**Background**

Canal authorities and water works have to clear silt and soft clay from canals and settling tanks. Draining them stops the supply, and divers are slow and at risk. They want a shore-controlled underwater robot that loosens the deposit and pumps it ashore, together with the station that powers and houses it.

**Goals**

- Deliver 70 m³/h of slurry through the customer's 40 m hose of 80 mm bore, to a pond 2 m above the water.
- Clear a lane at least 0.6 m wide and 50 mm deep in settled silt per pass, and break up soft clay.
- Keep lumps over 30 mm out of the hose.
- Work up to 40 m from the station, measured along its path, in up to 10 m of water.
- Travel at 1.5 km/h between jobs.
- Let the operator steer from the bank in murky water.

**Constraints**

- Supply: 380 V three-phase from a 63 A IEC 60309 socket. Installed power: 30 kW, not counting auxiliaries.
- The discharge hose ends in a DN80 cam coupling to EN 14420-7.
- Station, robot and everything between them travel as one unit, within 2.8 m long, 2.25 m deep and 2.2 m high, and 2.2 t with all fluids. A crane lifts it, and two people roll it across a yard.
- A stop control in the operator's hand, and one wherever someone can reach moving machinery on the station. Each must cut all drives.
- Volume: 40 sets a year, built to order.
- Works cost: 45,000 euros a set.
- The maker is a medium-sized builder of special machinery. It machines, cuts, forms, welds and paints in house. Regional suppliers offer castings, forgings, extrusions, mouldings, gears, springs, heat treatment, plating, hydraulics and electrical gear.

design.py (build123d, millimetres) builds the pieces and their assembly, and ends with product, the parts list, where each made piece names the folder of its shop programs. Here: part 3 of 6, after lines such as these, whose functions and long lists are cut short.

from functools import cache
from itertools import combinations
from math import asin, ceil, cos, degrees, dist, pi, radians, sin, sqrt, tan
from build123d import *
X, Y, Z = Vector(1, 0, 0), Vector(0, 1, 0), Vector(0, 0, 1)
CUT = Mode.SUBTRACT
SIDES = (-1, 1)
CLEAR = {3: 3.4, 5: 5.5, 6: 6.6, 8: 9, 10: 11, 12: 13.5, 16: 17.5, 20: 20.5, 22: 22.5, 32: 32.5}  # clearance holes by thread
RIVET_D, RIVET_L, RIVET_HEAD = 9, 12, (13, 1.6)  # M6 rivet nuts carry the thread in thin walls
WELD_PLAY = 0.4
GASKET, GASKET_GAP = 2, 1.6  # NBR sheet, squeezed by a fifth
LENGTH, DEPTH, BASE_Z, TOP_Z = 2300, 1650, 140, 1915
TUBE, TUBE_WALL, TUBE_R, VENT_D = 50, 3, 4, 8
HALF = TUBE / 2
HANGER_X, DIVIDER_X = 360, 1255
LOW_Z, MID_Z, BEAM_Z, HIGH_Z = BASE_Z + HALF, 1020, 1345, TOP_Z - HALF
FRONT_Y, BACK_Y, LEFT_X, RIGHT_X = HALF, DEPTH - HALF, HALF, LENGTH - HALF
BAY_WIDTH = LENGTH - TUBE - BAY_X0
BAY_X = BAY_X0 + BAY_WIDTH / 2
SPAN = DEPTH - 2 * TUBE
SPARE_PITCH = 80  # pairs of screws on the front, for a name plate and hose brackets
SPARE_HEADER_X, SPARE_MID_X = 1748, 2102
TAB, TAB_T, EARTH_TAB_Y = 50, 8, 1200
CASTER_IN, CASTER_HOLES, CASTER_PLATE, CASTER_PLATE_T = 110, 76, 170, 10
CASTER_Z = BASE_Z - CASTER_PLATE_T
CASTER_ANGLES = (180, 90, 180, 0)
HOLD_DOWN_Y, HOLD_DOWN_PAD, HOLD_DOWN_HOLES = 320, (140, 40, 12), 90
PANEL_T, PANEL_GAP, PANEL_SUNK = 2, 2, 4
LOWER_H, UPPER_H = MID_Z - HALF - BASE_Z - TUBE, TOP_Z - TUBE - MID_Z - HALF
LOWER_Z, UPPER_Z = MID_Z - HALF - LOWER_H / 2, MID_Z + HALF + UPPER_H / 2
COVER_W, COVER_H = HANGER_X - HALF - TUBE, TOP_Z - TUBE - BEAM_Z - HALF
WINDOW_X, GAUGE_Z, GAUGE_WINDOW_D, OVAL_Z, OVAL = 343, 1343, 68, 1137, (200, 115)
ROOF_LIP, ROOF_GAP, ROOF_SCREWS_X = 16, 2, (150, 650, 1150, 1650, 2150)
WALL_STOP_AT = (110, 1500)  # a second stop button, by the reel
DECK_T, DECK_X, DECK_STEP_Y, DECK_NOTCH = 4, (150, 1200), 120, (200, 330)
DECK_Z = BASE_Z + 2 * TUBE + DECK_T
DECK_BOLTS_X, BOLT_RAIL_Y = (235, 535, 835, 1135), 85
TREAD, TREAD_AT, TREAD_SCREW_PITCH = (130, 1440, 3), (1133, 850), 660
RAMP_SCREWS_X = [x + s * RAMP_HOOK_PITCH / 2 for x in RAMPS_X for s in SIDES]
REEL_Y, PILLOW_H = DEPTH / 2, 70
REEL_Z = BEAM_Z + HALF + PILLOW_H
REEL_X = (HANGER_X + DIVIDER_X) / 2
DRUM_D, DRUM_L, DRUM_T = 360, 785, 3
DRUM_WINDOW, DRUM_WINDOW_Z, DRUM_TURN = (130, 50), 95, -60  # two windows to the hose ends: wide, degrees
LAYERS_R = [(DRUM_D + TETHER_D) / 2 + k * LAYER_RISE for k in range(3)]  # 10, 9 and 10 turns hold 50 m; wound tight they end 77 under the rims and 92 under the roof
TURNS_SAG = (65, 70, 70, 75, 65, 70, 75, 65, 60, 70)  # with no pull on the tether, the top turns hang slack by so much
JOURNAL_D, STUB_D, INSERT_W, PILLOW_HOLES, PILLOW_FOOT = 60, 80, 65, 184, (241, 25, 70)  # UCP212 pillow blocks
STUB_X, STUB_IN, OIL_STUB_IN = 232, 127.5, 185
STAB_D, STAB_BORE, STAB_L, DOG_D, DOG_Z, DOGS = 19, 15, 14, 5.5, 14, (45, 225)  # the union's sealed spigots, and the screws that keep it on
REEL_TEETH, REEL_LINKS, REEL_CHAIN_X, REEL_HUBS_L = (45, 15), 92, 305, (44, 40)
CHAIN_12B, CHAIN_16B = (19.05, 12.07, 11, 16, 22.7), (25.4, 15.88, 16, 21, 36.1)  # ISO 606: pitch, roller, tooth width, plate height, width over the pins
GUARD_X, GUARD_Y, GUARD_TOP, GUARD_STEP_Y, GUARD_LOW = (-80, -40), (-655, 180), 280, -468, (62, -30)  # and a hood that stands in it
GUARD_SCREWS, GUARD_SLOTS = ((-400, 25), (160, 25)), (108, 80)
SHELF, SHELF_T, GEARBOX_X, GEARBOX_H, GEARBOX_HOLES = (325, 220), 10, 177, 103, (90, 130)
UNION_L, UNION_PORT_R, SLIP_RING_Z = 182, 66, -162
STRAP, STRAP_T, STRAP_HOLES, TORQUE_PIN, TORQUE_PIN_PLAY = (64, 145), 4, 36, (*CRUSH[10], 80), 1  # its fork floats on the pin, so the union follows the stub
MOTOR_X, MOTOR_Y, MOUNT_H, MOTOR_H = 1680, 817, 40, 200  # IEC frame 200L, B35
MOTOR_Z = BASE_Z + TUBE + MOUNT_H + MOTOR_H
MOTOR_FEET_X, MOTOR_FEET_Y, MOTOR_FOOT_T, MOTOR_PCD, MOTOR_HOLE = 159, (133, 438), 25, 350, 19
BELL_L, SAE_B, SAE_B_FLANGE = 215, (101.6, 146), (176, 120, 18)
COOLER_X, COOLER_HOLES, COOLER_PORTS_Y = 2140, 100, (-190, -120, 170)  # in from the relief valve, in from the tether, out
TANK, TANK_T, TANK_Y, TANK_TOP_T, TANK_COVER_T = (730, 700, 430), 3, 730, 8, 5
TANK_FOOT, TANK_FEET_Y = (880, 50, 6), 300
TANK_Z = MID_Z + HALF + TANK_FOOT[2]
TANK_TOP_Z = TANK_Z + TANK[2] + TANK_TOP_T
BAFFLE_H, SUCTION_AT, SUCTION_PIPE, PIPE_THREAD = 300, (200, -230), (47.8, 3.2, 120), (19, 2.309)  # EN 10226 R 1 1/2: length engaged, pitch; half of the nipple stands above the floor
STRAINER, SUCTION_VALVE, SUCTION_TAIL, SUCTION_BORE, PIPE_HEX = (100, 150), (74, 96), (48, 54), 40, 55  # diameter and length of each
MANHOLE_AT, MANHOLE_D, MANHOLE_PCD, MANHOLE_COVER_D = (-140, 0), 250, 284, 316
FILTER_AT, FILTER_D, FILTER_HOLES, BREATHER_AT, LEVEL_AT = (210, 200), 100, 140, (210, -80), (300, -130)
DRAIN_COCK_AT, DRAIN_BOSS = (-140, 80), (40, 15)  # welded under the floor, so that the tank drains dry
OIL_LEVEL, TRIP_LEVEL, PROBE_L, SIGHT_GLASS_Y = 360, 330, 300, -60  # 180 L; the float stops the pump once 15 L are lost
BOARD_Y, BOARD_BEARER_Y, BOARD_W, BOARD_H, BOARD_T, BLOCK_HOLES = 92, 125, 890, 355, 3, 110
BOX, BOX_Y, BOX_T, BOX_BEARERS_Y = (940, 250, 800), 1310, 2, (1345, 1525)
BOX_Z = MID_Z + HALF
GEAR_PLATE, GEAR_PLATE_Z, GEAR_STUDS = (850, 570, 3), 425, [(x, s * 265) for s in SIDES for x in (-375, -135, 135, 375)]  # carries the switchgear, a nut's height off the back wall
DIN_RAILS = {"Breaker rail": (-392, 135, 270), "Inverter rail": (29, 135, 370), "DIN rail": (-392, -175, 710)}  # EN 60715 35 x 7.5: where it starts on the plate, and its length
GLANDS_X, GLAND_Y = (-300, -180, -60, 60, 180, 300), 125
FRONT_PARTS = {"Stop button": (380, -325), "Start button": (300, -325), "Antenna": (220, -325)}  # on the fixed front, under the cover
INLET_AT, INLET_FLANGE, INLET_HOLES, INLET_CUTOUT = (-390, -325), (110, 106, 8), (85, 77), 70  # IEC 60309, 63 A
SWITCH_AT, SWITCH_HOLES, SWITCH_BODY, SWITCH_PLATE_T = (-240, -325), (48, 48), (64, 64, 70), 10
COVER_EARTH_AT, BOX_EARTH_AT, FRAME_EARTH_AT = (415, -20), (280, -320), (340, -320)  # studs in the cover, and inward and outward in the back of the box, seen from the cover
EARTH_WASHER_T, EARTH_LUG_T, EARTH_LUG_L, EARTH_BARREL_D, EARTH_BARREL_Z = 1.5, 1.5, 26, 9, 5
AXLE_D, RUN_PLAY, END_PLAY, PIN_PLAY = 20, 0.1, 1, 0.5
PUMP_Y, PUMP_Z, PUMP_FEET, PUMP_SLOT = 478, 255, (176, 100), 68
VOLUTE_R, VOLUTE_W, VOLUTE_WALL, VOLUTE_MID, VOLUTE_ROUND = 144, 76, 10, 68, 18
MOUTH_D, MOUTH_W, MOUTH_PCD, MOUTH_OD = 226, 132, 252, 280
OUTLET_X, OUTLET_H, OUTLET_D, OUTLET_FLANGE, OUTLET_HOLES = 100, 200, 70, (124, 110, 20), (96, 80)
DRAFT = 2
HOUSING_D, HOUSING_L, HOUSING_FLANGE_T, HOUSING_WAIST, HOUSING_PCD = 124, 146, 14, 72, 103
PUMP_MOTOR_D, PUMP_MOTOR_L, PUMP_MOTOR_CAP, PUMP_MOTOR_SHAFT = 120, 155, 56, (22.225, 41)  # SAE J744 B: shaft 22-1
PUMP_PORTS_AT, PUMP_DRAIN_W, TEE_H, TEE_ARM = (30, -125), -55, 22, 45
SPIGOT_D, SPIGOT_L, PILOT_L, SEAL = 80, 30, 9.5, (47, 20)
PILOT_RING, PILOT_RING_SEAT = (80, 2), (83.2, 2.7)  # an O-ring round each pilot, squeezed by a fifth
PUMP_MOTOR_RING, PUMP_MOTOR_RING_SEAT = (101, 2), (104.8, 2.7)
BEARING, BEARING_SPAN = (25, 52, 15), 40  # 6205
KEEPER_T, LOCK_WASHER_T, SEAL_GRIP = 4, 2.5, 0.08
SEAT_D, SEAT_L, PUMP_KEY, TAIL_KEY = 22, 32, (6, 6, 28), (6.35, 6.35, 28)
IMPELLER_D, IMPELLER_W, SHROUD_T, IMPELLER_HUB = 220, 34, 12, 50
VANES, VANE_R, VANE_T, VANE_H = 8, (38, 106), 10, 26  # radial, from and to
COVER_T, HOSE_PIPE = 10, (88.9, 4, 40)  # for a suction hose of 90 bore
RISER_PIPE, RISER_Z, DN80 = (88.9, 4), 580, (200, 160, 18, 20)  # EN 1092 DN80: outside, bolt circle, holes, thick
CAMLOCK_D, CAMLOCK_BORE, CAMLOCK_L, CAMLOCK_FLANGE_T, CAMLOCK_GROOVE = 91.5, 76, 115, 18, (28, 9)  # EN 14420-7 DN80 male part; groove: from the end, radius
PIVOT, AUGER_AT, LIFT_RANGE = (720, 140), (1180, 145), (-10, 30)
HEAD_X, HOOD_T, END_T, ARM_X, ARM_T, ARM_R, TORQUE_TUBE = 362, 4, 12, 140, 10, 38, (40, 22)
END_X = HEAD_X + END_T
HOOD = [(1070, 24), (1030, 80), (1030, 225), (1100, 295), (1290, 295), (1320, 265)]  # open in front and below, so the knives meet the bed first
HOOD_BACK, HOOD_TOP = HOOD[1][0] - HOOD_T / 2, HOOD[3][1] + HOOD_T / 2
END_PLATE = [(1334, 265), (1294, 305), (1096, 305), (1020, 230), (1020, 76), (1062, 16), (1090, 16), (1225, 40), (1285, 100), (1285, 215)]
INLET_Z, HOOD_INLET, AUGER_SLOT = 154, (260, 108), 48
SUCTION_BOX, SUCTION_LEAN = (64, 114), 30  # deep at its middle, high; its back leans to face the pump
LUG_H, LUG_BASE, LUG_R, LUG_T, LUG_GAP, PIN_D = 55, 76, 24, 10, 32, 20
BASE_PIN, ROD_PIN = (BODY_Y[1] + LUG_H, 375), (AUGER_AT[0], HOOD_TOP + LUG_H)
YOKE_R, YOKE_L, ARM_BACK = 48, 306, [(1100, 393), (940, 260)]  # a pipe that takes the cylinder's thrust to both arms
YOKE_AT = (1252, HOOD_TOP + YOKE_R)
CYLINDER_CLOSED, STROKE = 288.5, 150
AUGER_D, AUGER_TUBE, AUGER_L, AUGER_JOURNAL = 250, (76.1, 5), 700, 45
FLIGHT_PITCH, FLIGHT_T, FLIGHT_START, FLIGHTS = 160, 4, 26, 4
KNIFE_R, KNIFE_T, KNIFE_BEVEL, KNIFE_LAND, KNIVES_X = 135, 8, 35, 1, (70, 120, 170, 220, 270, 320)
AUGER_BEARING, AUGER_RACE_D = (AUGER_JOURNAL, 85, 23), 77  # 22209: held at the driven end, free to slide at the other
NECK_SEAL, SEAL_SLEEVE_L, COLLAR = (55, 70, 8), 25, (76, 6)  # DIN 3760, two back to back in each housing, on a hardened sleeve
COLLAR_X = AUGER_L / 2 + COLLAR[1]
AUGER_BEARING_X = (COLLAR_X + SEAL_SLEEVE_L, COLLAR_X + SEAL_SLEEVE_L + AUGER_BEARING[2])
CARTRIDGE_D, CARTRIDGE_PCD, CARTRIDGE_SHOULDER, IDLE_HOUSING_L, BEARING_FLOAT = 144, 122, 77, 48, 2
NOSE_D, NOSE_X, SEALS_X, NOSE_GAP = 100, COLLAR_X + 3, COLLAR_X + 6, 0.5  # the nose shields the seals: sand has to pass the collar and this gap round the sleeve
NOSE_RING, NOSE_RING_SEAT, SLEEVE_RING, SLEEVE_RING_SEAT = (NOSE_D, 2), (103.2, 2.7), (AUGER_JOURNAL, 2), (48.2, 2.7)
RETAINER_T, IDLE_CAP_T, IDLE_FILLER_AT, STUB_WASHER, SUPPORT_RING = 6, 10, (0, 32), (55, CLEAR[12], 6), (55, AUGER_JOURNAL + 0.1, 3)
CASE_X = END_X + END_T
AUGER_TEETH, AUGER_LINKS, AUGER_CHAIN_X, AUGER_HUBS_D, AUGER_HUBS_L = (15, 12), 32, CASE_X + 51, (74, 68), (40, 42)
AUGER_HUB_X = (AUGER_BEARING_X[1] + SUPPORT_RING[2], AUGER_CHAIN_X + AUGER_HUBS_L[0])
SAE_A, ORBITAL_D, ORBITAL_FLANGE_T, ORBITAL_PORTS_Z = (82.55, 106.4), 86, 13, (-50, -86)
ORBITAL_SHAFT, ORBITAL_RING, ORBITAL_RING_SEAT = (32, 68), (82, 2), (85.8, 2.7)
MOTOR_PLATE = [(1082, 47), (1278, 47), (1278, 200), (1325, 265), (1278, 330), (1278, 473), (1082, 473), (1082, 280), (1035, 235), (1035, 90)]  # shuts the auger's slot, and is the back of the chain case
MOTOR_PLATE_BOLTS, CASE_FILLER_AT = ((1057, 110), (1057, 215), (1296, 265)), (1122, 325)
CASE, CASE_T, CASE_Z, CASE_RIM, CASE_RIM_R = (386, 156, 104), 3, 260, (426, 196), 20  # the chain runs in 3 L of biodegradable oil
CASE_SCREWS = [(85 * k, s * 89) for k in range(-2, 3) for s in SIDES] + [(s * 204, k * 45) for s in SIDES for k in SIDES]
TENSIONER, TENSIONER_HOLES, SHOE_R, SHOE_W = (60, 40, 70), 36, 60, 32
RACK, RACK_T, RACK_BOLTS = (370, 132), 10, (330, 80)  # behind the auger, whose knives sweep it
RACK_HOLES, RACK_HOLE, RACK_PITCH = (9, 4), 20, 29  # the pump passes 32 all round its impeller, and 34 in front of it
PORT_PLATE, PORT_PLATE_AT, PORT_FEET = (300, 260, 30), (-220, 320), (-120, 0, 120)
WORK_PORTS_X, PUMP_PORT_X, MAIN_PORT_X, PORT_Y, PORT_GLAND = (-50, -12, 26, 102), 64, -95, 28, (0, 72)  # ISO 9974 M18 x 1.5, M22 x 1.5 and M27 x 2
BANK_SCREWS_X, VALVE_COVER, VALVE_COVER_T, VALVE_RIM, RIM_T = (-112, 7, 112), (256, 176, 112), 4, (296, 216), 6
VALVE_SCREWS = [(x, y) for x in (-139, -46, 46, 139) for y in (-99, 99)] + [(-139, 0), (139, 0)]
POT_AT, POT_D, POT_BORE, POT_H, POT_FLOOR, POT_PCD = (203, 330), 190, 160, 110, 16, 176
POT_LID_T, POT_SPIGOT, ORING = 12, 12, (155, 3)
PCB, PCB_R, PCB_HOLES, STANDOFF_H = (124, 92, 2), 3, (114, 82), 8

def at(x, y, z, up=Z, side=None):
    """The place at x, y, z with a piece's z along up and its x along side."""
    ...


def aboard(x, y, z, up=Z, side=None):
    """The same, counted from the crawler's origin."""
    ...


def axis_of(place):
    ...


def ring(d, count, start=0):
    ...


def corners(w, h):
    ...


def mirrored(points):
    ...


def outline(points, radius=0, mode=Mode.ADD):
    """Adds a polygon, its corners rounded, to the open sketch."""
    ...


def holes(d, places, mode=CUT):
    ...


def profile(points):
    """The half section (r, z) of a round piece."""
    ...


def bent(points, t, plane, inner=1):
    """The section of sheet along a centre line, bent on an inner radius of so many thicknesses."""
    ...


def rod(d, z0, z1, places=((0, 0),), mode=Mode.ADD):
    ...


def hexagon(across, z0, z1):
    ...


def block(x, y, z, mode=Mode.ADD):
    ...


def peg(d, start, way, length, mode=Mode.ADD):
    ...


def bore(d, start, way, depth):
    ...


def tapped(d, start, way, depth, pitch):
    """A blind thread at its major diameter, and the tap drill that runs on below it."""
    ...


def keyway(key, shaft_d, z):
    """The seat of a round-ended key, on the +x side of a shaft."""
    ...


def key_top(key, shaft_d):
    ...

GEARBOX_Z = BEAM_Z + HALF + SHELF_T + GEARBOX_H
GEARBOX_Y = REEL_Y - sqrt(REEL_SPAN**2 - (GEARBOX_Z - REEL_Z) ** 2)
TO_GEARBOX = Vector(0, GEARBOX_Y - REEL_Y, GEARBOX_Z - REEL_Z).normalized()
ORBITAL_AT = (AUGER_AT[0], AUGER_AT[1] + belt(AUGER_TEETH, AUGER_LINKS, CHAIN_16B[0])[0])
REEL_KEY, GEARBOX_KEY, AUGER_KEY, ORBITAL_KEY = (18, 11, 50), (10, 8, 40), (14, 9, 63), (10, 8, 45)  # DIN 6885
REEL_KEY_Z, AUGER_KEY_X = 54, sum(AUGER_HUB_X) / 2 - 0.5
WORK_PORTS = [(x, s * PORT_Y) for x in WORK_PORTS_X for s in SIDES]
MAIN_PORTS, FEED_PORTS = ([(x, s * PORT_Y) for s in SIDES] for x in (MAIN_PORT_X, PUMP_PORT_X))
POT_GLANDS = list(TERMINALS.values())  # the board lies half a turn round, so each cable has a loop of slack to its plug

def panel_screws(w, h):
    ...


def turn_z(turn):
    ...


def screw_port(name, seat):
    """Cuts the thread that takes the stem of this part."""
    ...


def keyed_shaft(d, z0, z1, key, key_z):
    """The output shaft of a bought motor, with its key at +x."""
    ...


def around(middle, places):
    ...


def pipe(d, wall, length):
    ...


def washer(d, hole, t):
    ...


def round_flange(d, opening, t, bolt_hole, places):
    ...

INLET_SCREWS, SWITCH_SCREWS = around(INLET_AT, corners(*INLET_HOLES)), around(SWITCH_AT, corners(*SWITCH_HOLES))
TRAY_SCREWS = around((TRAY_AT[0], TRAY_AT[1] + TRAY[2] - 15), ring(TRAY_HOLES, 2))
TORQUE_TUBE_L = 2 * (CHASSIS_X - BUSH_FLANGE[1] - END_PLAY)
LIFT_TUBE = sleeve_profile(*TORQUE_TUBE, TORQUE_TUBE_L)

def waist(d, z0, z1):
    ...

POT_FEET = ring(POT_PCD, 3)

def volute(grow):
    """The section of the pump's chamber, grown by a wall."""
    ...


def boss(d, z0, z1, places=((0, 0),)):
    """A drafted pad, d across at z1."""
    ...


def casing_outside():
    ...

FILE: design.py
def casing_chamber():
    with BuildPart() as part:
        revolve(volute(0), Axis.Z)
        peg(OUTLET_D, (-OUTLET_X, 20, VOLUTE_MID), Y, OUTLET_H + 30)
    return part.part


OUTLET_BOLTS = corners(*OUTLET_HOLES)


def make_pump_casing():
    with BuildPart() as part:
        add(casing_outside())
        add(casing_chamber(), mode=CUT)
        block((-250, 0), (OUTLET_H, OUTLET_H + 20), (0, MOUTH_W), CUT)
        rod(MOUTH_D, VOLUTE_MID, MOUTH_W, mode=CUT)
        rod(SPIGOT_D, 0, VOLUTE_MID, mode=CUT)
        rod(PILOT_RING_SEAT[0], 0, PILOT_RING_SEAT[1], mode=CUT)
        for x, y in ring(MOUTH_PCD, 6):
            tapped(10, (x, y, MOUTH_W), -Z, 16.5, 1.5)
        for x, y in ring(HOUSING_PCD, 4):
            tapped(10, (x, y, 0), Z, 18, 1.5)
        for x, y in corners(*PUMP_FEET):
            tapped(12, (x, y, 0), Z, 14, 1.75)
        for x, z in OUTLET_BOLTS:
            bore(10, (x - OUTLET_X, OUTLET_H, VOLUTE_MID + z), -Y, OUTLET_FLANGE[2] + 3)
    return part.part


def impeller_casting(stock=0):
    """The impeller as cast, parted at the back of its shroud, with stock on the hub's end and the back."""
    lean = tan(radians(DRAFT))
    with BuildPart() as part:
        boss(IMPELLER_D - 2 * SHROUD_T * lean, -stock, SHROUD_T)
        boss(IMPELLER_HUB - 2 * stock * lean, SHROUD_T, SEAT_L + stock)
        with BuildSketch(Plane.XY.offset(SHROUD_T)), PolarLocations(sum(VANE_R) / 2, VANES):
            SlotOverall(VANE_R[1] - VANE_R[0], VANE_T)
        extrude(amount=VANE_H, taper=DRAFT)
        fillet([edge for wire in part.faces().filter_by(Plane.XY).sort_by(Axis.Z)[1].inner_wires() for edge in wire.edges()], 3)
    return part.part


def make_impeller():
    with BuildPart() as part:
        add(impeller_casting())
        Hole(SEAT_D / 2)
        block((0, key_top(PUMP_KEY, SEAT_D) + 0.2), (-PUMP_KEY[0] / 2, PUMP_KEY[0] / 2), (0, SEAT_L), CUT)
    return part.part


REAR_BEARING_W = -2 * BEARING[2] - BEARING_SPAN
TAIL_W = REAR_BEARING_W - 2  # where the shaft's rear seat begins
TAIL_D = PUMP_MOTOR_SHAFT[0]
PUMP_KEYS = {"Pump key": (PUMP_KEY, SEAT_D, IMPELLER_W + SEAT_L / 2 - 0.5), "Tail key": (TAIL_KEY, TAIL_D, TAIL_W - SEAT_L / 2 + 0.5)}
SEAT_R, TAIL_R, RACE_R = (SEAT_D - 0.03) / 2, (TAIL_D - 0.03) / 2, (BEARING[0] + 0.012) / 2  # k5
PUMP_SHAFT = [
    (0, TAIL_W - SEAT_L + 1), (TAIL_R - 0.5, TAIL_W - SEAT_L + 1), (TAIL_R, TAIL_W - SEAT_L + 1.5), (TAIL_R, TAIL_W), (RACE_R - 0.5, TAIL_W), (RACE_R, TAIL_W + 0.5),
    (RACE_R, REAR_BEARING_W + BEARING[2]), (15.5, REAR_BEARING_W + BEARING[2]), (15.5, -BEARING[2]), (RACE_R, -BEARING[2]),
    (RACE_R, IMPELLER_W - 0.5), (RACE_R - 0.5, IMPELLER_W), (SEAT_R, IMPELLER_W), (SEAT_R, IMPELLER_W + SEAT_L - 1.5), (SEAT_R - 0.5, IMPELLER_W + SEAT_L - 1), (0, IMPELLER_W + SEAT_L - 1),
]
MOTOR_FLANGE_R, MOTOR_FLANGE_W, MOTOR_SEAT_R = SAE_B_FLANGE[0] / 2, SAE_B_FLANGE[2] - HOUSING_L, (SAE_B[0] + 0.03) / 2
HOUSING = [
    (PUMP_MOTOR_RING_SEAT[0] / 2, -HOUSING_L), (MOTOR_FLANGE_R - 1, -HOUSING_L), (MOTOR_FLANGE_R, 1 - HOUSING_L), (MOTOR_FLANGE_R, MOTOR_FLANGE_W), (HOUSING_D / 2, MOTOR_FLANGE_W),
    (HOUSING_D / 2, 0), (SPIGOT_D / 2 - 0.025, 0), (SPIGOT_D / 2 - 0.025, SPIGOT_L - 1), (SPIGOT_D / 2 - 1, SPIGOT_L),
    (SEAL[0] / 2 + 0.5, SPIGOT_L), (SEAL[0] / 2, SPIGOT_L - 1), (SEAL[0] / 2, SPIGOT_L - SEAL[1]), (22, SPIGOT_L - SEAL[1]), (22, 0), (BEARING[1] / 2, 0),
    (BEARING[1] / 2, PILOT_L + 1 - HOUSING_L), (BEARING[1] / 2 + 1, PILOT_L - HOUSING_L), (MOTOR_SEAT_R, PILOT_L - HOUSING_L), (MOTOR_SEAT_R, PUMP_MOTOR_RING_SEAT[1] - HOUSING_L), (PUMP_MOTOR_RING_SEAT[0] / 2, PUMP_MOTOR_RING_SEAT[1] - HOUSING_L),
]


def plain_ring(d, inside, length):
    return [(inside / 2, 0), (d / 2 - 0.5, 0), (d / 2, 0.5), (d / 2, length - 0.5), (d / 2 - 0.5, length), (inside / 2, length)]


SLEEVE_L = HOUSING_L - PILOT_L + TAIL_W - 1
SLEEVE = plain_ring(40, TAIL_D, SLEEVE_L)
SPACER = plain_ring(BEARING[1] - 0.2, 44, HOUSING_L - PILOT_L + REAR_BEARING_W - 0.2)
OILER_SPACER, OIL_FILLER_W = plain_ring(BEARING[1] - 0.2, 44, BEARING_SPAN), -BEARING[2] - BEARING_SPAN / 2
OIL_GROOVE = (48, BEARING_SPAN / 2 - 5, BEARING_SPAN / 2 + 5)


def make_pump_shaft():
    with BuildPart() as part:
        revolve(profile(PUMP_SHAFT), Axis.Z)
        tapped(10, (0, 0, PUMP_SHAFT[-1][1]), -Z, 20, 1.5)
        for seat in PUMP_KEYS.values():
            keyway(*seat)
    return part.part


def make_bearing_housing():
    with BuildPart() as part:
        revolve(profile(HOUSING), Axis.Z)
        waist(HOUSING_WAIST, MOTOR_FLANGE_W, -HOUSING_FLANGE_T)
        rod(CLEAR[10], -HOUSING_FLANGE_T, 0, ring(HOUSING_PCD, 4), CUT)
        rod(12, -HOUSING_L, MOTOR_FLANGE_W, ring(SAE_B[1], 2), CUT)
        bore(14, (0, HOUSING_WAIST / 2, OIL_FILLER_W), -Y, 14)  # oil filler
    return part.part


def make_drive_sleeve():
    with BuildPart() as part:
        revolve(profile(SLEEVE), Axis.Z)
        block((0, key_top(TAIL_KEY, TAIL_D) + 0.2), (-TAIL_KEY[0] / 2, TAIL_KEY[0] / 2), (0, SLEEVE_L), CUT)
    return part.part


def make_bearing_spacer():
    with BuildPart() as part:
        revolve(profile(SPACER), Axis.Z)
    return part.part


def make_oiler_spacer():
    with BuildPart() as part:
        revolve(profile(OILER_SPACER), Axis.Z)
        waist(*OIL_GROOVE)
        bore(6, (0, 0, BEARING_SPAN / 2), Y, BEARING[1])
    return part.part


def make_seal_seat():
    return pipe(SEAL[0] + SEAL_GRIP, 10, 8)


def make_seal_face():
    return pipe(42, 21 - RACE_R + SEAL_GRIP / 2, IMPELLER_W - SPIGOT_L + SEAL[1] - 8)


def make_bearing_inner():
    return pipe(33.6, (33.6 - BEARING[0]) / 2, BEARING[2])


def make_bearing_outer():
    return pipe(BEARING[1], (BEARING[1] - 33.7) / 2, BEARING[2])


PUMP_MOTOR_PORTS = [at(s * PUMP_PORTS_AT[0], PUMP_MOTOR_D / 2 + 1, PUMP_PORTS_AT[1], Y) for s in SIDES]
PUMP_MOTOR_DRAINS = [at(0, s * (PUMP_MOTOR_D / 2 + 1), PUMP_DRAIN_W, Y * s) for s in SIDES]


def make_pump_motor():
    with BuildPart() as part:
        with BuildSketch():
            SlotOverall(*SAE_B_FLANGE[:2])
            holes(CLEAR[12], ring(SAE_B[1], 2))
        extrude(amount=-SAE_B_FLANGE[2])
        rod(SAE_B[0] - 0.03, 0, PILOT_L)
        revolve(profile([(0, -PUMP_MOTOR_L), (PUMP_MOTOR_D / 2, -PUMP_MOTOR_L), (PUMP_MOTOR_D / 2, -30), (PUMP_MOTOR_D / 2 - 6, -SAE_B_FLANGE[2]), (0, -SAE_B_FLANGE[2])]), Axis.Z)
        with BuildSketch(Plane.XY.offset(-PUMP_MOTOR_L)):
            Circle(PUMP_MOTOR_D / 2)
            with Locations((0, PUMP_MOTOR_D / 4 + 1)):
                RectangleRounded(2 * PUMP_PORTS_AT[0] + 50, PUMP_MOTOR_D / 2, 8)
        extrude(amount=PUMP_MOTOR_CAP)
        for seat in PUMP_MOTOR_PORTS:
            screw_port("Feed hose end", seat)
        for seat in PUMP_MOTOR_DRAINS:
            peg(30, seat.position, -axis_of(seat), 10)
            screw_port("Hose end", seat)
        rod(30.1, -40.2, PILOT_L, mode=CUT)
    return part.part


def make_pump_motor_shaft():
    with BuildPart() as part:
        add(keyed_shaft(TAIL_D, 0, PUMP_MOTOR_SHAFT[1], TAIL_KEY, 26))
        rod(30, -40, PILOT_L + 1)
    return part.part


def make_suction_cover():
    return round_flange(MOUTH_OD, HOSE_PIPE[0] - 2 * HOSE_PIPE[1], COVER_T, CLEAR[10], ring(MOUTH_PCD, 6))


def make_cover_gasket():
    return round_flange(MOUTH_OD, MOUTH_D, GASKET, CLEAR[10], ring(MOUTH_PCD, 6))


def make_hose_spigot():
    return pipe(*HOSE_PIPE)


def outlet_plate(t):
    with BuildPart() as part:
        with BuildSketch():
            RectangleRounded(*OUTLET_FLANGE[:2], 10)
            Circle(OUTLET_D / 2 + 1, mode=CUT)
            holes(CLEAR[10], OUTLET_BOLTS)
        extrude(amount=t)
    return part.part


def make_riser_foot():
    return outlet_plate(COVER_T)


def make_outlet_gasket():
    return outlet_plate(GASKET)


RISER_FOOT_Z = PUMP_Z + OUTLET_H + GASKET_GAP


def make_riser_pipe():
    return pipe(*RISER_PIPE, RISER_Z - RISER_FOOT_Z - COVER_T)


FLANGE_BOLTS, RISER_BORE = ring(DN80[1], 8, 22.5), RISER_PIPE[0] - 2 * RISER_PIPE[1]


def make_outlet_flange():
    return round_flange(DN80[0], RISER_BORE, DN80[3], 16, FLANGE_BOLTS)


def make_flange_gasket():
    return round_flange(DN80[0], RISER_BORE, GASKET, DN80[2], FLANGE_BOLTS)


def make_outlet_coupler():
    """It stands out of the lid, and the discharge hose goes on by hand once the crawler has left the station."""
    r, (down, groove) = CAMLOCK_D / 2, CAMLOCK_GROOVE
    with BuildPart() as part:
        add(round_flange(DN80[0], 0, CAMLOCK_FLANGE_T, DN80[2], FLANGE_BOLTS))
        rod(CAMLOCK_D, 0, CAMLOCK_L)
        chamfer(part.edges().sort_by(Axis.Z)[-1], 2)
        with Locations((0, 0, CAMLOCK_L - down)):
            Torus(r + groove / 2, groove, mode=CUT)
        rod(CAMLOCK_BORE, 0, CAMLOCK_L, mode=CUT)
    return part.part


# ---- Cutter head
def make_hood():
    with BuildPart() as part:
        extrude(bent(HOOD, HOOD_T, Plane.YZ), HEAD_X, both=True)
        with BuildSketch(Plane((0, HOOD_BACK, INLET_Z), x_dir=X, z_dir=Y)):
            RectangleRounded(*HOOD_INLET, 6)
            holes(CLEAR[10], corners(*RACK_BOLTS), Mode.ADD)
        extrude(amount=HOOD_T, mode=CUT)
    return part.part


TO_PUMP = Vector(0, -cos(radians(SUCTION_LEAN)), sin(radians(SUCTION_LEAN)))
SUCTION_SEAT = Vector(0, HOOD_BACK - SUCTION_BOX[0], INLET_Z) + TO_PUMP * HOOD_T / 2


def make_suction_box():
    """A channel behind the rack; the lift arms shut its ends."""
    depth, h = SUCTION_BOX
    low, high = [(HOOD_BACK - depth + s * h / 2 * tan(radians(SUCTION_LEAN)), INLET_Z + s * h / 2) for s in SIDES]
    with BuildPart() as part:
        extrude(bent([(HOOD_BACK, low[1]), low, high, (HOOD_BACK, high[1])], HOOD_T, Plane.YZ), ARM_X - ARM_T / 2, both=True)
        bore(HOSE_PIPE[0] - 2 * HOSE_PIPE[1], SUCTION_SEAT, -TO_PUMP, HOOD_T)
    return part.part


def head_plate(threads, play):
    """With the eye for a bearing housing, and the slot that the auger goes in by."""
    with BuildPart() as part:
        with BuildSketch():
            outline(END_PLATE, 8)
            with Locations(Location(AUGER_AT, -45) * Pos(125, 0)):
                SlotCenterToCenter(250, AUGER_SLOT, mode=CUT)
            holes(NOSE_D + play, [AUGER_AT])
            holes(*threads)
        extrude(amount=END_T)
    return part.part


CARTRIDGE_BOLTS = ring(CARTRIDGE_PCD, 4)
TENSIONER_AT = (AUGER_AT[0], (AUGER_AT[1] + ORBITAL_AT[1]) / 2)


def make_end_plate():
    return head_plate((10, around(AUGER_AT, CARTRIDGE_BOLTS)), 0.4)


def make_drive_plate():
    return head_plate((12, MOTOR_PLATE_BOLTS), 2)

def make_motor_plate():
    with BuildPart() as part:
        with BuildSketch():
            outline(MOTOR_PLATE, CASE_RIM_R)
            holes(SAE_A[0] + 0.05, [ORBITAL_AT])  # SAE A
            holes(NOSE_D, [AUGER_AT])
            holes(10, around(AUGER_AT, CARTRIDGE_BOLTS))
            holes(CLEAR[12], MOTOR_PLATE_BOLTS)
            holes(12, [*around(ORBITAL_AT, ring(SAE_A[1], 2)), CASE_FILLER_AT])
            holes(8, around(TENSIONER_AT, ring(TENSIONER_HOLES, 2, 90)))
            holes(6, [(AUGER_AT[0] + y, CASE_Z + z) for z, y in CASE_SCREWS])
        extrude(amount=END_T)
        rod(ORBITAL_RING_SEAT[0], 0, ORBITAL_RING_SEAT[1], [ORBITAL_AT], CUT)
        rod(NOSE_RING_SEAT[0], END_T - NOSE_RING_SEAT[1], END_T, [AUGER_AT], CUT)
    return part.part


def yoke_eye():
    holes(2 * YOKE_R, [YOKE_AT], Mode.ADD)
    holes(AUGER_TUBE[0] + WELD_PLAY, [YOKE_AT])


YOKE_SPAN = [(YOKE_AT[0], HOOD_TOP), (YOKE_AT[0], HOOD_TOP + 2 * YOKE_R)]


def make_lift_arm():
    """From the pivot up the hood's back and over its top, to the yoke."""
    mitre = HOOD_T / 2 * tan(radians(22.5))
    with BuildPart() as part:
        with BuildSketch():
            outline([(PIVOT[0], PIVOT[1] - ARM_R), (HOOD_BACK, HOOD[1][1] + 8), (HOOD_BACK, HOOD[2][1] + mitre), (HOOD[3][0] - mitre, HOOD_TOP), *YOKE_SPAN, *ARM_BACK, (PIVOT[0], PIVOT[1] + ARM_R)])
            yoke_eye()
            holes(2 * ARM_R, [PIVOT], Mode.ADD)
            holes(TORQUE_TUBE[0] + WELD_PLAY, [PIVOT])
        extrude(amount=ARM_T)
    return part.part


def make_lift_tube():
    with BuildPart() as part:
        revolve(profile(LIFT_TUBE), Axis.Z)
        bore(6, (0, 0, TORQUE_TUBE_L / 2), -Y, TORQUE_TUBE[0])  # for the grease nipple
    return part.part


def make_yoke_pipe():
    return pipe(*AUGER_TUBE, YOKE_L)


def make_yoke_lug():
    y, z = ROD_PIN
    with BuildPart() as part:
        with BuildSketch():
            outline([(y - LUG_BASE / 2, HOOD_TOP), *YOKE_SPAN, (y, z + LUG_R), (y - LUG_R, z)])
            holes(2 * LUG_R, [ROD_PIN], Mode.ADD)
            yoke_eye()
            holes(PIN_D, [ROD_PIN])
        extrude(amount=LUG_T)
    return part.part


def make_cylinder_lug():
    with BuildPart() as part:
        with BuildSketch():
            outline([(-LUG_BASE / 2, -LUG_H), (LUG_BASE / 2, -LUG_H), (LUG_R, 0), (-LUG_R, 0)])
            Circle(LUG_R)
            Circle(PIN_D / 2, mode=CUT)
        extrude(amount=LUG_T / 2, both=True)
    return part.part


PIN_L, PIN_R = LUG_GAP + 2 * LUG_T + PIN_PLAY, (PIN_D - RUN_PLAY) / 2
CYLINDER_PIN = [(0, -PIN_L), (PIN_R - 1, -PIN_L), (PIN_R, 1 - PIN_L), (PIN_R, 0), (14, 0), (14, 4), (13, 5), (0, 5)]


def make_cylinder_pin():
    with BuildPart() as part:
        revolve(profile(CYLINDER_PIN), Axis.Z)
        tapped(10, (0, 0, -PIN_L), Z, 20, 1.5)
    return part.part


def make_cylinder_barrel():
    with BuildPart() as part:
        rod(60, 28, CYLINDER_CLOSED - 38)
        block((-15, 15), (-16, 16), (0, 28))
        peg(44, (-15, 0, 0), X, 30)
        block((-20, 20), (25, 55), (40, 100))  # double pilot check valve
        bore(PIN_D, (-15, 0, 0), X, 30)
        rod(50, 40, 40 + STROKE + 30, mode=CUT)
        rod(28.1, 40, CYLINDER_CLOSED, mode=CUT)
    return part.part


def make_cylinder_rod():
    with BuildPart() as part:
        rod(28, 40 - CYLINDER_CLOSED, -12)
        rod(49.9, 40 - CYLINDER_CLOSED, 70 - CYLINDER_CLOSED)
        peg(44, (-15, 0, 0), X, 30)
        bore(PIN_D, (-15, 0, 0), X, 30)
    return part.part


def make_auger_tube():
    return pipe(*AUGER_TUBE, AUGER_L)


def auger_stub_profile(*seats):
    """From the tube's end outward: a plug in the tube, a collar, then each seat as its diameter, and where it starts and ends."""
    plug = AUGER_TUBE[0] / 2 - AUGER_TUBE[1] - 0.15
    points = [(0, -20), (plug - 1, -20), (plug, -19), (plug, 0), (COLLAR[0] / 2, 0), (COLLAR[0] / 2, COLLAR[1])]
    points += [(d / 2, x - AUGER_L / 2) for d, *ends in seats for x in ends]
    r, end = points.pop()
    return [*points, (r, end - 1), (r - 1, end), (0, end)]


RACE_SEAT_D, WHEEL_SEAT_D, STUB_THREAD_L = AUGER_JOURNAL + 0.016, AUGER_JOURNAL - 0.02, 28  # m5, g6
IDLE_STUB = auger_stub_profile((RACE_SEAT_D, COLLAR_X, AUGER_BEARING_X[1] - 1))
DRIVE_STUB = auger_stub_profile((RACE_SEAT_D, COLLAR_X, AUGER_BEARING_X[1] - 1), (WHEEL_SEAT_D, AUGER_BEARING_X[1], AUGER_HUB_X[1] - 1))


def make_idle_stub():
    with BuildPart() as part:
        revolve(profile(IDLE_STUB), Axis.Z)
        tapped(12, (0, 0, IDLE_STUB[-1][1]), -Z, STUB_THREAD_L, 1.75)
    return part.part


def make_drive_stub():
    with BuildPart() as part:
        revolve(profile(DRIVE_STUB), Axis.Z)
        tapped(12, (0, 0, DRIVE_STUB[-1][1]), -Z, STUB_THREAD_L, 1.75)
        keyway(AUGER_KEY, AUGER_JOURNAL, AUGER_KEY_X - AUGER_L / 2)
    return part.part


SEAL_SLEEVE_BORE = AUGER_JOURNAL + 0.05


def seal_sleeve_profile(stock=0):
    """An O-ring's seat at the collar and a lead-in for the lips at the bearing, with stock for grinding."""
    r, inside, length, (seat, depth) = NECK_SEAL[0] / 2 + stock, SEAL_SLEEVE_BORE / 2 - stock, SEAL_SLEEVE_L, SLEEVE_RING_SEAT
    lead = 0.7 + stock
    return [(seat / 2, 0), (r - 0.3 - stock, 0), (r, 0.3 + stock), (r, length - 2 * lead), (r - lead, length), (inside + lead, length), (inside, length - lead), (inside, depth), (seat / 2 - 0.6, depth), (seat / 2, depth - 0.6)]


def make_seal_sleeve():
    with BuildPart() as part:
        revolve(profile(seal_sleeve_profile()), Axis.Z)
    return part.part


def make_auger_bearing_inner():
    """The inner ring with its two rows of rollers."""
    with BuildPart() as part:
        rod(AUGER_BEARING[1], 0, AUGER_BEARING[2])
        with Locations((0, 0, AUGER_BEARING[2] / 2)):
            Sphere(AUGER_RACE_D / 2 - 0.04, mode=Mode.INTERSECT)
        Hole(AUGER_BEARING[0] / 2)
    return part.part


def make_auger_bearing_outer():
    with BuildPart() as part:
        rod(AUGER_BEARING[1], 0, AUGER_BEARING[2])
        with Locations((0, 0, AUGER_BEARING[2] / 2)):
            Sphere(AUGER_RACE_D / 2, mode=CUT)
    return part.part


def cartridge_profile(seat_x, length, slide=0):
    """A housing for bearing and seals, from the face that lies on its plate. The bearing may slide so far inward."""
    r, nose, race, seal, gap = CARTRIDGE_D / 2, (NOSE_D - 0.05) / 2, AUGER_BEARING[1] / 2, NECK_SEAL[1] / 2, NECK_SEAL[0] / 2 + NOSE_GAP
    tip, floor, shoulder = (x - seat_x for x in (NOSE_X, SEALS_X, AUGER_BEARING_X[0] - slide))
    mouth = floor + 2 * NECK_SEAL[2]
    return [
        (gap, tip), (nose - 1, tip), (nose, tip + 2), (nose, 0), (r, 0), (r, length - 1), (r - 1, length), (race + 0.5, length), (race, length - 1), (race, shoulder),
        (CARTRIDGE_SHOULDER / 2, shoulder), (CARTRIDGE_SHOULDER / 2, mouth + 0.5), (seal + 0.5, mouth + 0.5), (seal, mouth - 0.5), (seal, floor), (gap, floor),
    ]


DRIVE_HOUSING_L = AUGER_BEARING_X[1] - CASE_X
IDLE_HOUSING, DRIVE_HOUSING = cartridge_profile(END_X, IDLE_HOUSING_L, BEARING_FLOAT), cartridge_profile(CASE_X, DRIVE_HOUSING_L)


def cartridge(points):
    with BuildPart() as part:
        revolve(profile(points), Axis.Z)
        with Locations(*CARTRIDGE_BOLTS):
            Hole(CLEAR[10] / 2)
    return part.part


def make_idle_housing():
    return cartridge(IDLE_HOUSING)


def make_drive_housing():
    return cartridge(DRIVE_HOUSING)


def make_bearing_retainer():
    return round_flange(CARTRIDGE_D, CARTRIDGE_SHOULDER + 1, RETAINER_T, CLEAR[10], CARTRIDGE_BOLTS)


def make_idle_gasket():
    return round_flange(CARTRIDGE_D, AUGER_BEARING[1] + 1, GASKET, CLEAR[10], CARTRIDGE_BOLTS)


def make_idle_cap():
    with BuildPart() as part:
        add(round_flange(CARTRIDGE_D, 0, IDLE_CAP_T, CLEAR[10], CARTRIDGE_BOLTS))
        rod(12, 0, IDLE_CAP_T, [IDLE_FILLER_AT], CUT)
    return part.part


def make_stub_washer():
    return washer(*STUB_WASHER)


def helicoid(inner, outer, left, start=-4, sweep=188):
    """The middle surface of a flight, from start through sweep degrees."""
    way = -1 if left else 1
    rims = [Edge.make_spline([Vector(r * cos(radians(a)), way * r * sin(radians(a)), FLIGHT_PITCH * a / 360) for a in (start + sweep * k / 18 for k in range(19))]) for r in (inner, outer)]
    return Face.make_surface_from_curves(*rims)


def flight(left):
    with BuildPart() as part:
        thicken(helicoid(AUGER_TUBE[0] / 2 + 0.2, AUGER_D / 2, left), FLIGHT_T / 2, both=True)
        split(bisect_by=Plane((0, -1 if left else 1, 0), z_dir=-Y if left else Y))
    return part.part


def make_left_flight():
    return flight(True)


def make_right_flight():
    return flight(False)


KNIFE = [(20, -20), (KNIFE_R - 3, -20), (KNIFE_R - 25, 4), (20, 22)]


def make_knife():
    run = (KNIFE_T - KNIFE_LAND) / tan(radians(KNIFE_BEVEL))
    with BuildPart() as part:
        with BuildSketch():
            outline(KNIFE)
            Circle(AUGER_TUBE[0] / 2, mode=CUT)
        extrude(amount=KNIFE_T)
        with BuildSketch(Plane.YZ):
            outline([(KNIFE[0][1], KNIFE_LAND), (KNIFE[0][1] + run, KNIFE_T), (KNIFE[0][1], KNIFE_T)])
        extrude(amount=KNIFE_R, mode=CUT)
    return part.part


def make_auger_motor():
    with BuildPart() as part:
        with BuildSketch():
            SlotOverall(SAE_A[1] + 26, 90)
            holes(CLEAR[12], ring(SAE_A[1], 2))
        extrude(amount=-ORBITAL_FLANGE_T)
        rod(ORBITAL_D, -150, 0)
        rod(SAE_A[0], 0, 6)
        for z in ORBITAL_PORTS_Z:
            peg(21, (0, 0, z), Y, 75)
        rod(ORBITAL_SHAFT[0] + 0.1, -40.2, 6, mode=CUT)
    return part.part


def cover_channel(size, t):
    """The top and long sides of a welded cover."""
    length, w, depth = size
    with BuildPart() as part:
        extrude(bent(mirrored([(w / 2 - t / 2, 0), (w / 2 - t / 2, depth - t / 2)]), t, Plane.YZ), length / 2, both=True)
    return part.part


def cover_end(size, t):
    _, w, depth = size
    with BuildPart() as part:
        with BuildSketch() as plate:
            Rectangle(w - 2 * t, depth - t, align=(Align.CENTER, Align.MIN))
            fillet(plate.vertices().group_by(Axis.Y)[-1], t + 0.5)
        extrude(amount=t)
    return part.part


def cover_frame(size, wall, rim, corner, screws, t):
    """The rim of such a cover, or its gasket."""
    with BuildPart() as part:
        with BuildSketch():
            RectangleRounded(*rim, corner)
            RectangleRounded(size[0] - 2 * wall, size[1] - 2 * wall, 3, mode=CUT)
            holes(CLEAR[6], screws)
        extrude(amount=t)
    return part.part


def make_chain_case():
    return cover_channel(CASE, CASE_T)


def make_case_end():
    return cover_end(CASE, CASE_T)


def make_case_rim():
    return cover_frame(CASE, CASE_T, CASE_RIM, CASE_RIM_R, CASE_SCREWS, RIM_T)


def make_case_gasket():
    return cover_frame(CASE, CASE_T, CASE_RIM, CASE_RIM_R, CASE_SCREWS, GASKET)


def make_chain_tensioner():
    """It stands between the strands, and its shoe bears on the slack one."""
    length, w, h = TENSIONER
    strand = sum(AUGER_TEETH) * CHAIN_16B[0] / 4 / pi - CHAIN_16B[3] / 2
    with BuildPart() as part:
        Box(length, w, h, align=(Align.CENTER, Align.CENTER, Align.MIN))
        with BuildSketch(Plane.XY.offset(AUGER_CHAIN_X - CASE_X)):
            holes(2 * SHOE_R, [(0, strand - SHOE_R)], Mode.ADD)
            Rectangle(length - 4, SHOE_R, align=(Align.CENTER, Align.MIN), mode=Mode.INTERSECT)
        extrude(amount=SHOE_W / 2, both=True)
        rod(CLEAR[8], 0, h, ring(TENSIONER_HOLES, 2), CUT)
    return part.part


def make_trash_rack():
    with BuildPart() as part:
        with BuildSketch():
            RectangleRounded(*RACK, 8)
            holes(10, corners(*RACK_BOLTS))
            with GridLocations(RACK_PITCH, RACK_PITCH, *RACK_HOLES):
                RectangleRounded(RACK_HOLE, RACK_HOLE, 5, mode=CUT)
        extrude(amount=RACK_T)
    return part.part


# ---- Valve box and electronics
def make_port_plate():
    w, h, t = PORT_PLATE
    with BuildPart() as part:
        Box(w, h, t, align=(Align.CENTER, Align.CENTER, Align.MIN))
        for places, thread, depth, passage in ((WORK_PORTS, 18, 15, 10), (FEED_PORTS, 22, 17, 14), (MAIN_PORTS, 27, 19, 18), ([PORT_GLAND], 20, 13, 13)):
            for x, y in places:
                tapped(thread, (x, y, 0), Z, depth, 2 if thread > 22 else 1.5)
            rod(passage, 0, t, places, CUT)
        for x, y in VALVE_SCREWS:
            tapped(6, (x, y, t), -Z, 14, 1)
        for x in BANK_SCREWS_X:
            tapped(8, (x, 0, t), -Z, 16, 1.25)
        for x in PORT_FEET:
            tapped(10, (x, -h / 2, t / 2), Y, 20, 1.5)
    return part.part


def make_valve_bank():
    with BuildPart() as part:
        block((-122, 122), (-55, 55), (0, 56))
        rod(32, 56, 104, WORK_PORTS + FEED_PORTS)
        rod(CLEAR[8], 0, 56, [(x, 0) for x in BANK_SCREWS_X], CUT)
    return part.part


def make_valve_cover():
    return cover_channel(VALVE_COVER, VALVE_COVER_T)


def make_valve_cover_end():
    return cover_end(VALVE_COVER, VALVE_COVER_T)


def make_valve_rim():
    return cover_frame(VALVE_COVER, VALVE_COVER_T, VALVE_RIM, 6, VALVE_SCREWS, RIM_T)


def make_valve_gasket():
    return cover_frame(VALVE_COVER, VALVE_COVER_T, VALVE_RIM, 6, VALVE_SCREWS, GASKET)


POT = [(0, 0), (POT_D / 2 - 1, 0), (POT_D / 2, 1), (POT_D / 2, POT_H - 1), (POT_D / 2 - 1, POT_H), (POT_BORE / 2 + 0.8, POT_H), (POT_BORE / 2, POT_H - 2), (POT_BORE / 2, POT_FLOOR), (0, POT_FLOOR)]
POT_LID = [(0, -POT_SPIGOT), (POT_BORE / 2 - 1, -POT_SPIGOT), (POT_BORE / 2 - 0.05, 1 - POT_SPIGOT), (POT_BORE / 2 - 0.05, 0), (POT_D / 2, 0), (POT_D / 2, POT_LID_T - 1), (POT_D / 2 - 1, POT_LID_T), (0, POT_LID_T)]
ORING_W, ORING_Z = 4.15, -POT_SPIGOT / 2


def make_electronics_pot():
    with BuildPart() as part:
        revolve(profile(POT), Axis.Z)
        for x, y in POT_FEET:
            tapped(8, (x, y, 0), Z, 14, 1.25)
        for x, y in ring(POT_PCD, 6, 30):
            tapped(6, (x, y, POT_H), -Z, 15, 1)
        for x, y in corners(*PCB_HOLES):
            tapped(3, (x, y, POT_FLOOR), -Z, 8, 0.5)
    return part.part


def make_pot_lid():
    with BuildPart() as part:
        revolve(profile(POT_LID), Axis.Z)
        waist(ORING[0] + 0.2, ORING_Z - ORING_W / 2, ORING_Z + ORING_W / 2)
        rod(CLEAR[6], 0, POT_LID_T, ring(POT_PCD, 6, 30), CUT)
        rod(20, -POT_SPIGOT, POT_LID_T, POT_GLANDS, CUT)
    return part.part


def o_ring(inside, cord):
    with BuildPart() as part:
        Torus((inside + cord) / 2, cord / 2)
    return part.part


def make_driver_board():
    with BuildPart() as part:
        with BuildSketch():
            RectangleRounded(*PCB[:2], PCB_R)
            holes(3.2, corners(*PCB_HOLES))
        extrude(amount=PCB[2])
    return part.part


def make_board_post():
    with BuildPart() as part:
        hexagon(5.5, 0, STANDOFF_H)
        rod(3, -6, 0)
        rod(3, 2, STANDOFF_H, mode=CUT)
    return part.part


# ---- Standard parts
PITCH = {3: 0.5, 5: 0.8, 6: 1, 8: 1.25, 10: 1.5, 12: 1.75, 16: 2}
HEX = {5: (8, 3.5, 4.7, 6.2), 6: (10, 4, 5.2, 7), 8: (13, 5.3, 6.8, 9.2), 10: (16, 6.4, 8.4, 11.4), 12: (18, 7.5, 10.8, 14.4), 16: (24, 10, 14.8, 19.6)}  # across flats, head, nut, lock nut
CAP = {5: (8.5, 4), 6: (10, 5), 8: (13, 6), 10: (16, 8), 12: (18, 10), 16: (24, 14)}  # head, key
WASHERS = {"DIN6340": (28, KEEPER_T, "thick washer", 16), "DIN25201": (16.6, LOCK_WASHER_T, "wedge lock washer", 2), "DIN6798": (15, EARTH_WASHER_T, "toothed contact washer", 1)}  # outside, thick, what it is, grams


def rivet_nut(sealed):
    """Flush and open, or with a flat head and a closed end. The bulge behind the wall is left off."""
    with BuildPart() as part:
        rod(RIVET_D, -RIVET_L - 2 * sealed, 0)
        if sealed:
            rod(RIVET_HEAD[0], 0, RIVET_HEAD[1])
        rod(6, -RIVET_L, RIVET_HEAD[1], mode=CUT)
    return part.part


def taper_plug(d):
    with BuildPart() as part:
        rod(d, -10, 0)
        with BuildSketch():
            RegularPolygon(d / 4, 6, major_radius=False)
        extrude(amount=-5, mode=CUT)
    return part.part


def make_dog_screw():
    with BuildPart() as part:
        rod(8, -12, 0)
        rod(DOG_D - 0.1, -16, 0)
    return part.part


def make_grease_nipple():
    with BuildPart() as part:
        rod(6, -5, 0)
        hexagon(7, 0, 3)
        rod(4.5, 3, 6)
        with Locations((0, 0, 7)):
            Sphere(3.25)
    return part.part


def thread_of(standard):
    d, _, length = standard.split(" M")[1].partition("x")
    return int(d), int(length or 0)


@cache
def fastener(standard):
    kind, (d, length) = standard.split()[0], thread_of(standard)
    with BuildPart() as part:
        if length:
            rod(d, -length, 0)
        if kind == "ISO4017":
            hexagon(HEX[d][0], 0, HEX[d][1])
        elif kind == "DIN6921":
            rod(2.25 * d, 0, 0.2 * d)
            hexagon(HEX[d][0], 0, d)
        elif kind == "ISO4762":
            rod(CAP[d][0], 0, d)
            with BuildSketch(Plane.XY.offset(d)):
                RegularPolygon(CAP[d][1] / 2, 6, major_radius=False)
            extrude(amount=-0.55 * d, mode=CUT)
        elif kind == "ISO7045":
            rod(5.6, 0, 2.4)
        elif kind in ("ISO4032", "ISO7040"):
            hexagon(HEX[d][0], 0, HEX[d][2])
            if kind == "ISO7040":
                rod(0.94 * HEX[d][0], 0, HEX[d][3])
            Hole(d / 2)
        elif kind in WASHERS:
            rod(WASHERS[kind][0], 0, WASHERS[kind][1])
            Hole((d + 0.5) / 2)
    return part.part


# ---- Where each copy stands
def across(x0, y, z):
    return at(x0, y, z, X)


def lengthwise(x, z, y0=TUBE):
    return at(x, y0, z, Y, -X)


def outward(side, x, y, z):
    return aboard(side * x, y, z, X * side, Y * side)


def upright(side, x, t):
    """A plate of the crawler whose inner face lies x from the middle."""
    return aboard(x if side > 0 else -x - t, 0, 0, X)


def on(place, points, z=0, up=Z):
    return [place * at(x, y, z, up) for x, y in points]


def under(places, grip):
    """The nuts of these bolts."""
    return [p * at(0, 0, -grip, -Z) for p in places]


def set_screw(place, shaft_d, z, way=Y):
    return place * at(*(way * (shaft_d / 2 + 10) + Z * z), way)


def key_in(place, key, shaft_d, z):
    return place * Pos(shaft_d / 2 - 0.6 * key[1], 0, z)


def tie_on_coil(turn, below):
    out, drop = Vector(0, -cos(radians(below)), -sin(radians(below))), TURNS_SAG[turn] / 2
    return at(*(Vector(REEL_X + turn_z(turn), REEL_Y, REEL_Z - drop) + out * (LAYERS_R[2] + drop)), X.cross(out), out) * Rot(0, 0, -115)


def heading(points, k):
    return (Vector(points[min(k + 1, len(points) - 1)]) - Vector(points[max(k - 1, 0)])).normalized()


def along(point, way):
    return at(*point, way, way.cross(Z))


COVER_X, COVER_Z = TUBE + COVER_W / 2, TOP_Z - TUBE - COVER_H / 2
OPENINGS = {  # the middle of each opening, in the frame's outer face, and its size
    "Upper panel": ([at(BAY_X, 0, UPPER_Z, -Y)], (BAY_WIDTH, UPPER_H)),
    "Lower panel": ([at(BAY_X, 0, LOWER_Z, -Y), at(BAY_X, DEPTH, LOWER_Z, Y, -X)], (BAY_WIDTH, LOWER_H)),
    "Slotted cover": ([at(COVER_X, 0, COVER_Z, -Y), at(COVER_X, DEPTH, COVER_Z, Y, -X)], (COVER_W, COVER_H)),
    "Low wall": ([at(0, DEPTH / 2, LOWER_Z, -X, -Y)], (SPAN, LOWER_H)),
    "High wall": ([at(0, DEPTH / 2, UPPER_Z, -X, -Y)], (SPAN, UPPER_H)),
    "Low grille": ([at(LENGTH, DEPTH / 2, LOWER_Z, X)], (SPAN, LOWER_H)),
    "High grille": ([at(LENGTH, DEPTH / 2, UPPER_Z, X)], (SPAN, UPPER_H)),
}
FIXINGS = [p for places, size in OPENINGS.values() for place in places for p in on(place, panel_screws(*size), -PANEL_SUNK)]
ENDS_Y = (FRONT_Y, BACK_Y)
CASTERS = [Pos(x, y, CASTER_Z) for x, y in ((CASTER_IN, CASTER_IN), (LENGTH - CASTER_IN, CASTER_IN), (LENGTH - CASTER_IN, DEPTH - CASTER_IN), (CASTER_IN, DEPTH - CASTER_IN))]
FORKS = [p * Rot(0, 0, a) for p, a in zip(CASTERS, CASTER_ANGLES)]
HOLD_DOWN_PADS = [at(x, HOLD_DOWN_Y, LOW_Z, X * s, Y * s) for x, s in zip((0, LENGTH), SIDES)]
HOLD_DOWNS = [p * Pos(0, 0, HOLD_DOWN_PAD[2]) for p in HOLD_DOWN_PADS]
DECK_BOLTS = [at(x, BOLT_RAIL_Y, BASE_Z + TUBE + DECK_T) for x in DECK_BOLTS_X] + [at(x, DEPTH + DECK_T, LOW_Z, Y) for x in DECK_BOLTS_X]
DRUM_X = REEL_X - DRUM_L / 2
REEL = at(0, REEL_Y, REEL_Z, X)
REEL_KEYED = at(0, REEL_Y, REEL_Z, X, -TO_GEARBOX)
PINION_KEYED = at(0, GEARBOX_Y, GEARBOX_Z, X, TO_GEARBOX)
REEL_WHEEL, REEL_PINION = at(REEL_CHAIN_X, REEL_Y, REEL_Z, -X, -TO_GEARBOX), at(REEL_CHAIN_X, GEARBOX_Y, GEARBOX_Z, -X, TO_GEARBOX)
STUB = REEL_KEYED * Pos(0, 0, STUB_X)
DRUM = REEL_KEYED * Pos(0, 0, DRUM_X) * Rot(0, 0, DRUM_TURN)
PILLOWS = [REEL * Pos(0, 0, x) for x in (HANGER_X, DIVIDER_X)]
PILLOW_BOLTS = [at(x, REEL_Y + s * PILLOW_HOLES / 2, BEAM_Z + HALF + PILLOW_FOOT[1]) for x in (HANGER_X, DIVIDER_X) for s in SIDES]
UNION = REEL * Pos(0, 0, STUB_X)
GUARD_AT = Pos(HANGER_X, REEL_Y, BEAM_Z - HALF)
GUARD_NUTS = [GUARD_AT * at(GUARD_X[0], y, z, -X) for y, z in GUARD_SCREWS]
STRAP_X = STUB_X - UNION_L - STRAP_T
GEARBOX, SHELF_AT = at(GEARBOX_X, GEARBOX_Y, GEARBOX_Z, X), Pos(GEARBOX_X, GEARBOX_Y, BEAM_Z + HALF)
MOTOR = at(MOTOR_X, MOTOR_Y, MOTOR_Z, -Y)
OIL_PUMP = MOTOR * Pos(0, 0, BELL_L)
MOTOR_BEARERS_Y = [MOTOR_Y + y for y in MOTOR_FEET_Y]
MOUNTS = [Pos(MOTOR_X + s * MOTOR_FEET_X, y, BASE_Z + TUBE) for y in MOTOR_BEARERS_Y for s in SIDES]
COOLER = Pos(COOLER_X, sum(MOTOR_BEARERS_Y) / 2, BASE_Z + TUBE)
TANK_AT, TANK_LID = Pos(BAY_X, TANK_Y, TANK_Z), Pos(BAY_X, TANK_Y, TANK_TOP_Z)
MANHOLE, FILTER = TANK_LID * Pos(*MANHOLE_AT), TANK_LID * Pos(*FILTER_AT)
BAY_BEARERS = [(BOARD_BEARER_Y, BOARD_T), *[(TANK_Y + s * TANK_FEET_Y, TANK_FOOT[2]) for s in SIDES], *[(y, BOX_T) for y in BOX_BEARERS_Y]]  # and what lies on each
BLOCKS, GAUGES = ([at(BAY_X + s * WINDOW_X, BOARD_Y, z, -Y) for s in SIDES] for z in (OVAL_Z, GAUGE_Z))
BOX_AT, BOX_FRONT = Pos(BAY_X, BOX_Y, BOX_Z), at(BAY_X, BOX_Y + BOX[1], BOX_Z + BOX[2] / 2, Y, -X)
BOX_COVER = BOX_FRONT * Pos(0, 0, BOX_T + RIVET_HEAD[1])
INLET, SWITCH = on(BOX_FRONT, [INLET_AT], BOX_T)[0], on(BOX_FRONT, [SWITCH_AT])[0]
INLET_BOLTS = on(BOX_FRONT, INLET_SCREWS, BOX_T + INLET_FLANGE[2])
EARTH_TAB = at(DIVIDER_X + TAB_T / 2, EARTH_TAB_Y, BOX_Z + TAB / 2, X)
GEAR_FACE = at(BAY_X, BOX_Y + BOX_T + HEX[8][2] + GEAR_PLATE[2], BOX_Z + GEAR_PLATE_Z, Y, -X)
PLATE_NUTS = on(GEAR_FACE, GEAR_STUDS)
PLATE_STUDS = under(PLATE_NUTS, GEAR_FACE.position.Y - BOX_Y)
RAILS = {name: GEAR_FACE * Pos(x, y) for name, (x, y, _) in DIN_RAILS.items()}
BOX_GLANDS = on(BOX_AT, [(x, GLAND_Y) for x in GLANDS_X], 0, -Z)
ON_FRONT = {name: BOX_FRONT * Pos(*place, BOX_T) for name, place in FRONT_PARTS.items()}
EARTH_STUDS = on(BOX_FRONT, [BOX_EARTH_AT], -BOX[1], -Z) + on(BOX_COVER, [COVER_EARTH_AT], BOX_T) + on(BOX_FRONT, [FRAME_EARTH_AT], BOX_T - BOX[1])
EARTH_STACK = BOX_T + EARTH_WASHER_T + HEX[8][2]
WALL_STOP = at(PANEL_SUNK - PANEL_T, *WALL_STOP_AT, -X)
TRAY_BOLTS = on(BOX_COVER, TRAY_SCREWS, 2 * BOX_T)
DRAIN_SEAT, NIPPLE = on(TANK_AT, [DRAIN_COCK_AT, SUCTION_AT], 0, -Z)
STRAINER_SEAT, VALVE_SEAT = (NIPPLE * at(0, 0, s * (SUCTION_PIPE[2] / 2 - PIPE_THREAD[0]), Z * s) for s in SIDES)
HOSE_TAIL = VALVE_SEAT * Pos(0, 0, SUCTION_VALVE[1])
SIGHT_GLASS = TANK_AT * at(TANK[0] / 2, SIGHT_GLASS_Y, OIL_LEVEL, X)
BELL_SCREWS = on(MOTOR, ring(MOTOR_PCD, 4, 45), 20)
TREAD_SCREWS = [at(TREAD_AT[0], TREAD_AT[1] + k * TREAD_SCREW_PITCH, DECK_Z + TREAD[2]) for k in (-1, 0, 1)]
ROOF_NUTS, RAMP_NUTS = [at(x, y, TOP_Z) for y in ENDS_Y for x in ROOF_SCREWS_X], [at(x, DEPTH, LOW_Z, Y) for x in RAMP_SCREWS_X]
SPARE_NUTS = [at(x + dx, 0, z + dz, -Y) for s in SIDES for x, z, dx, dz in ((SPARE_HEADER_X, HIGH_Z, s * SPARE_PITCH / 2, 0), (SPARE_MID_X, MID_Z, s * SPARE_PITCH / 2, 0), (RIGHT_X, MID_Z, 0, s * SPARE_PITCH / 2))]
SPARE_NUTS += [at(DECK_BOLTS_X[-1], FRONT_Y, BASE_Z + TUBE)]
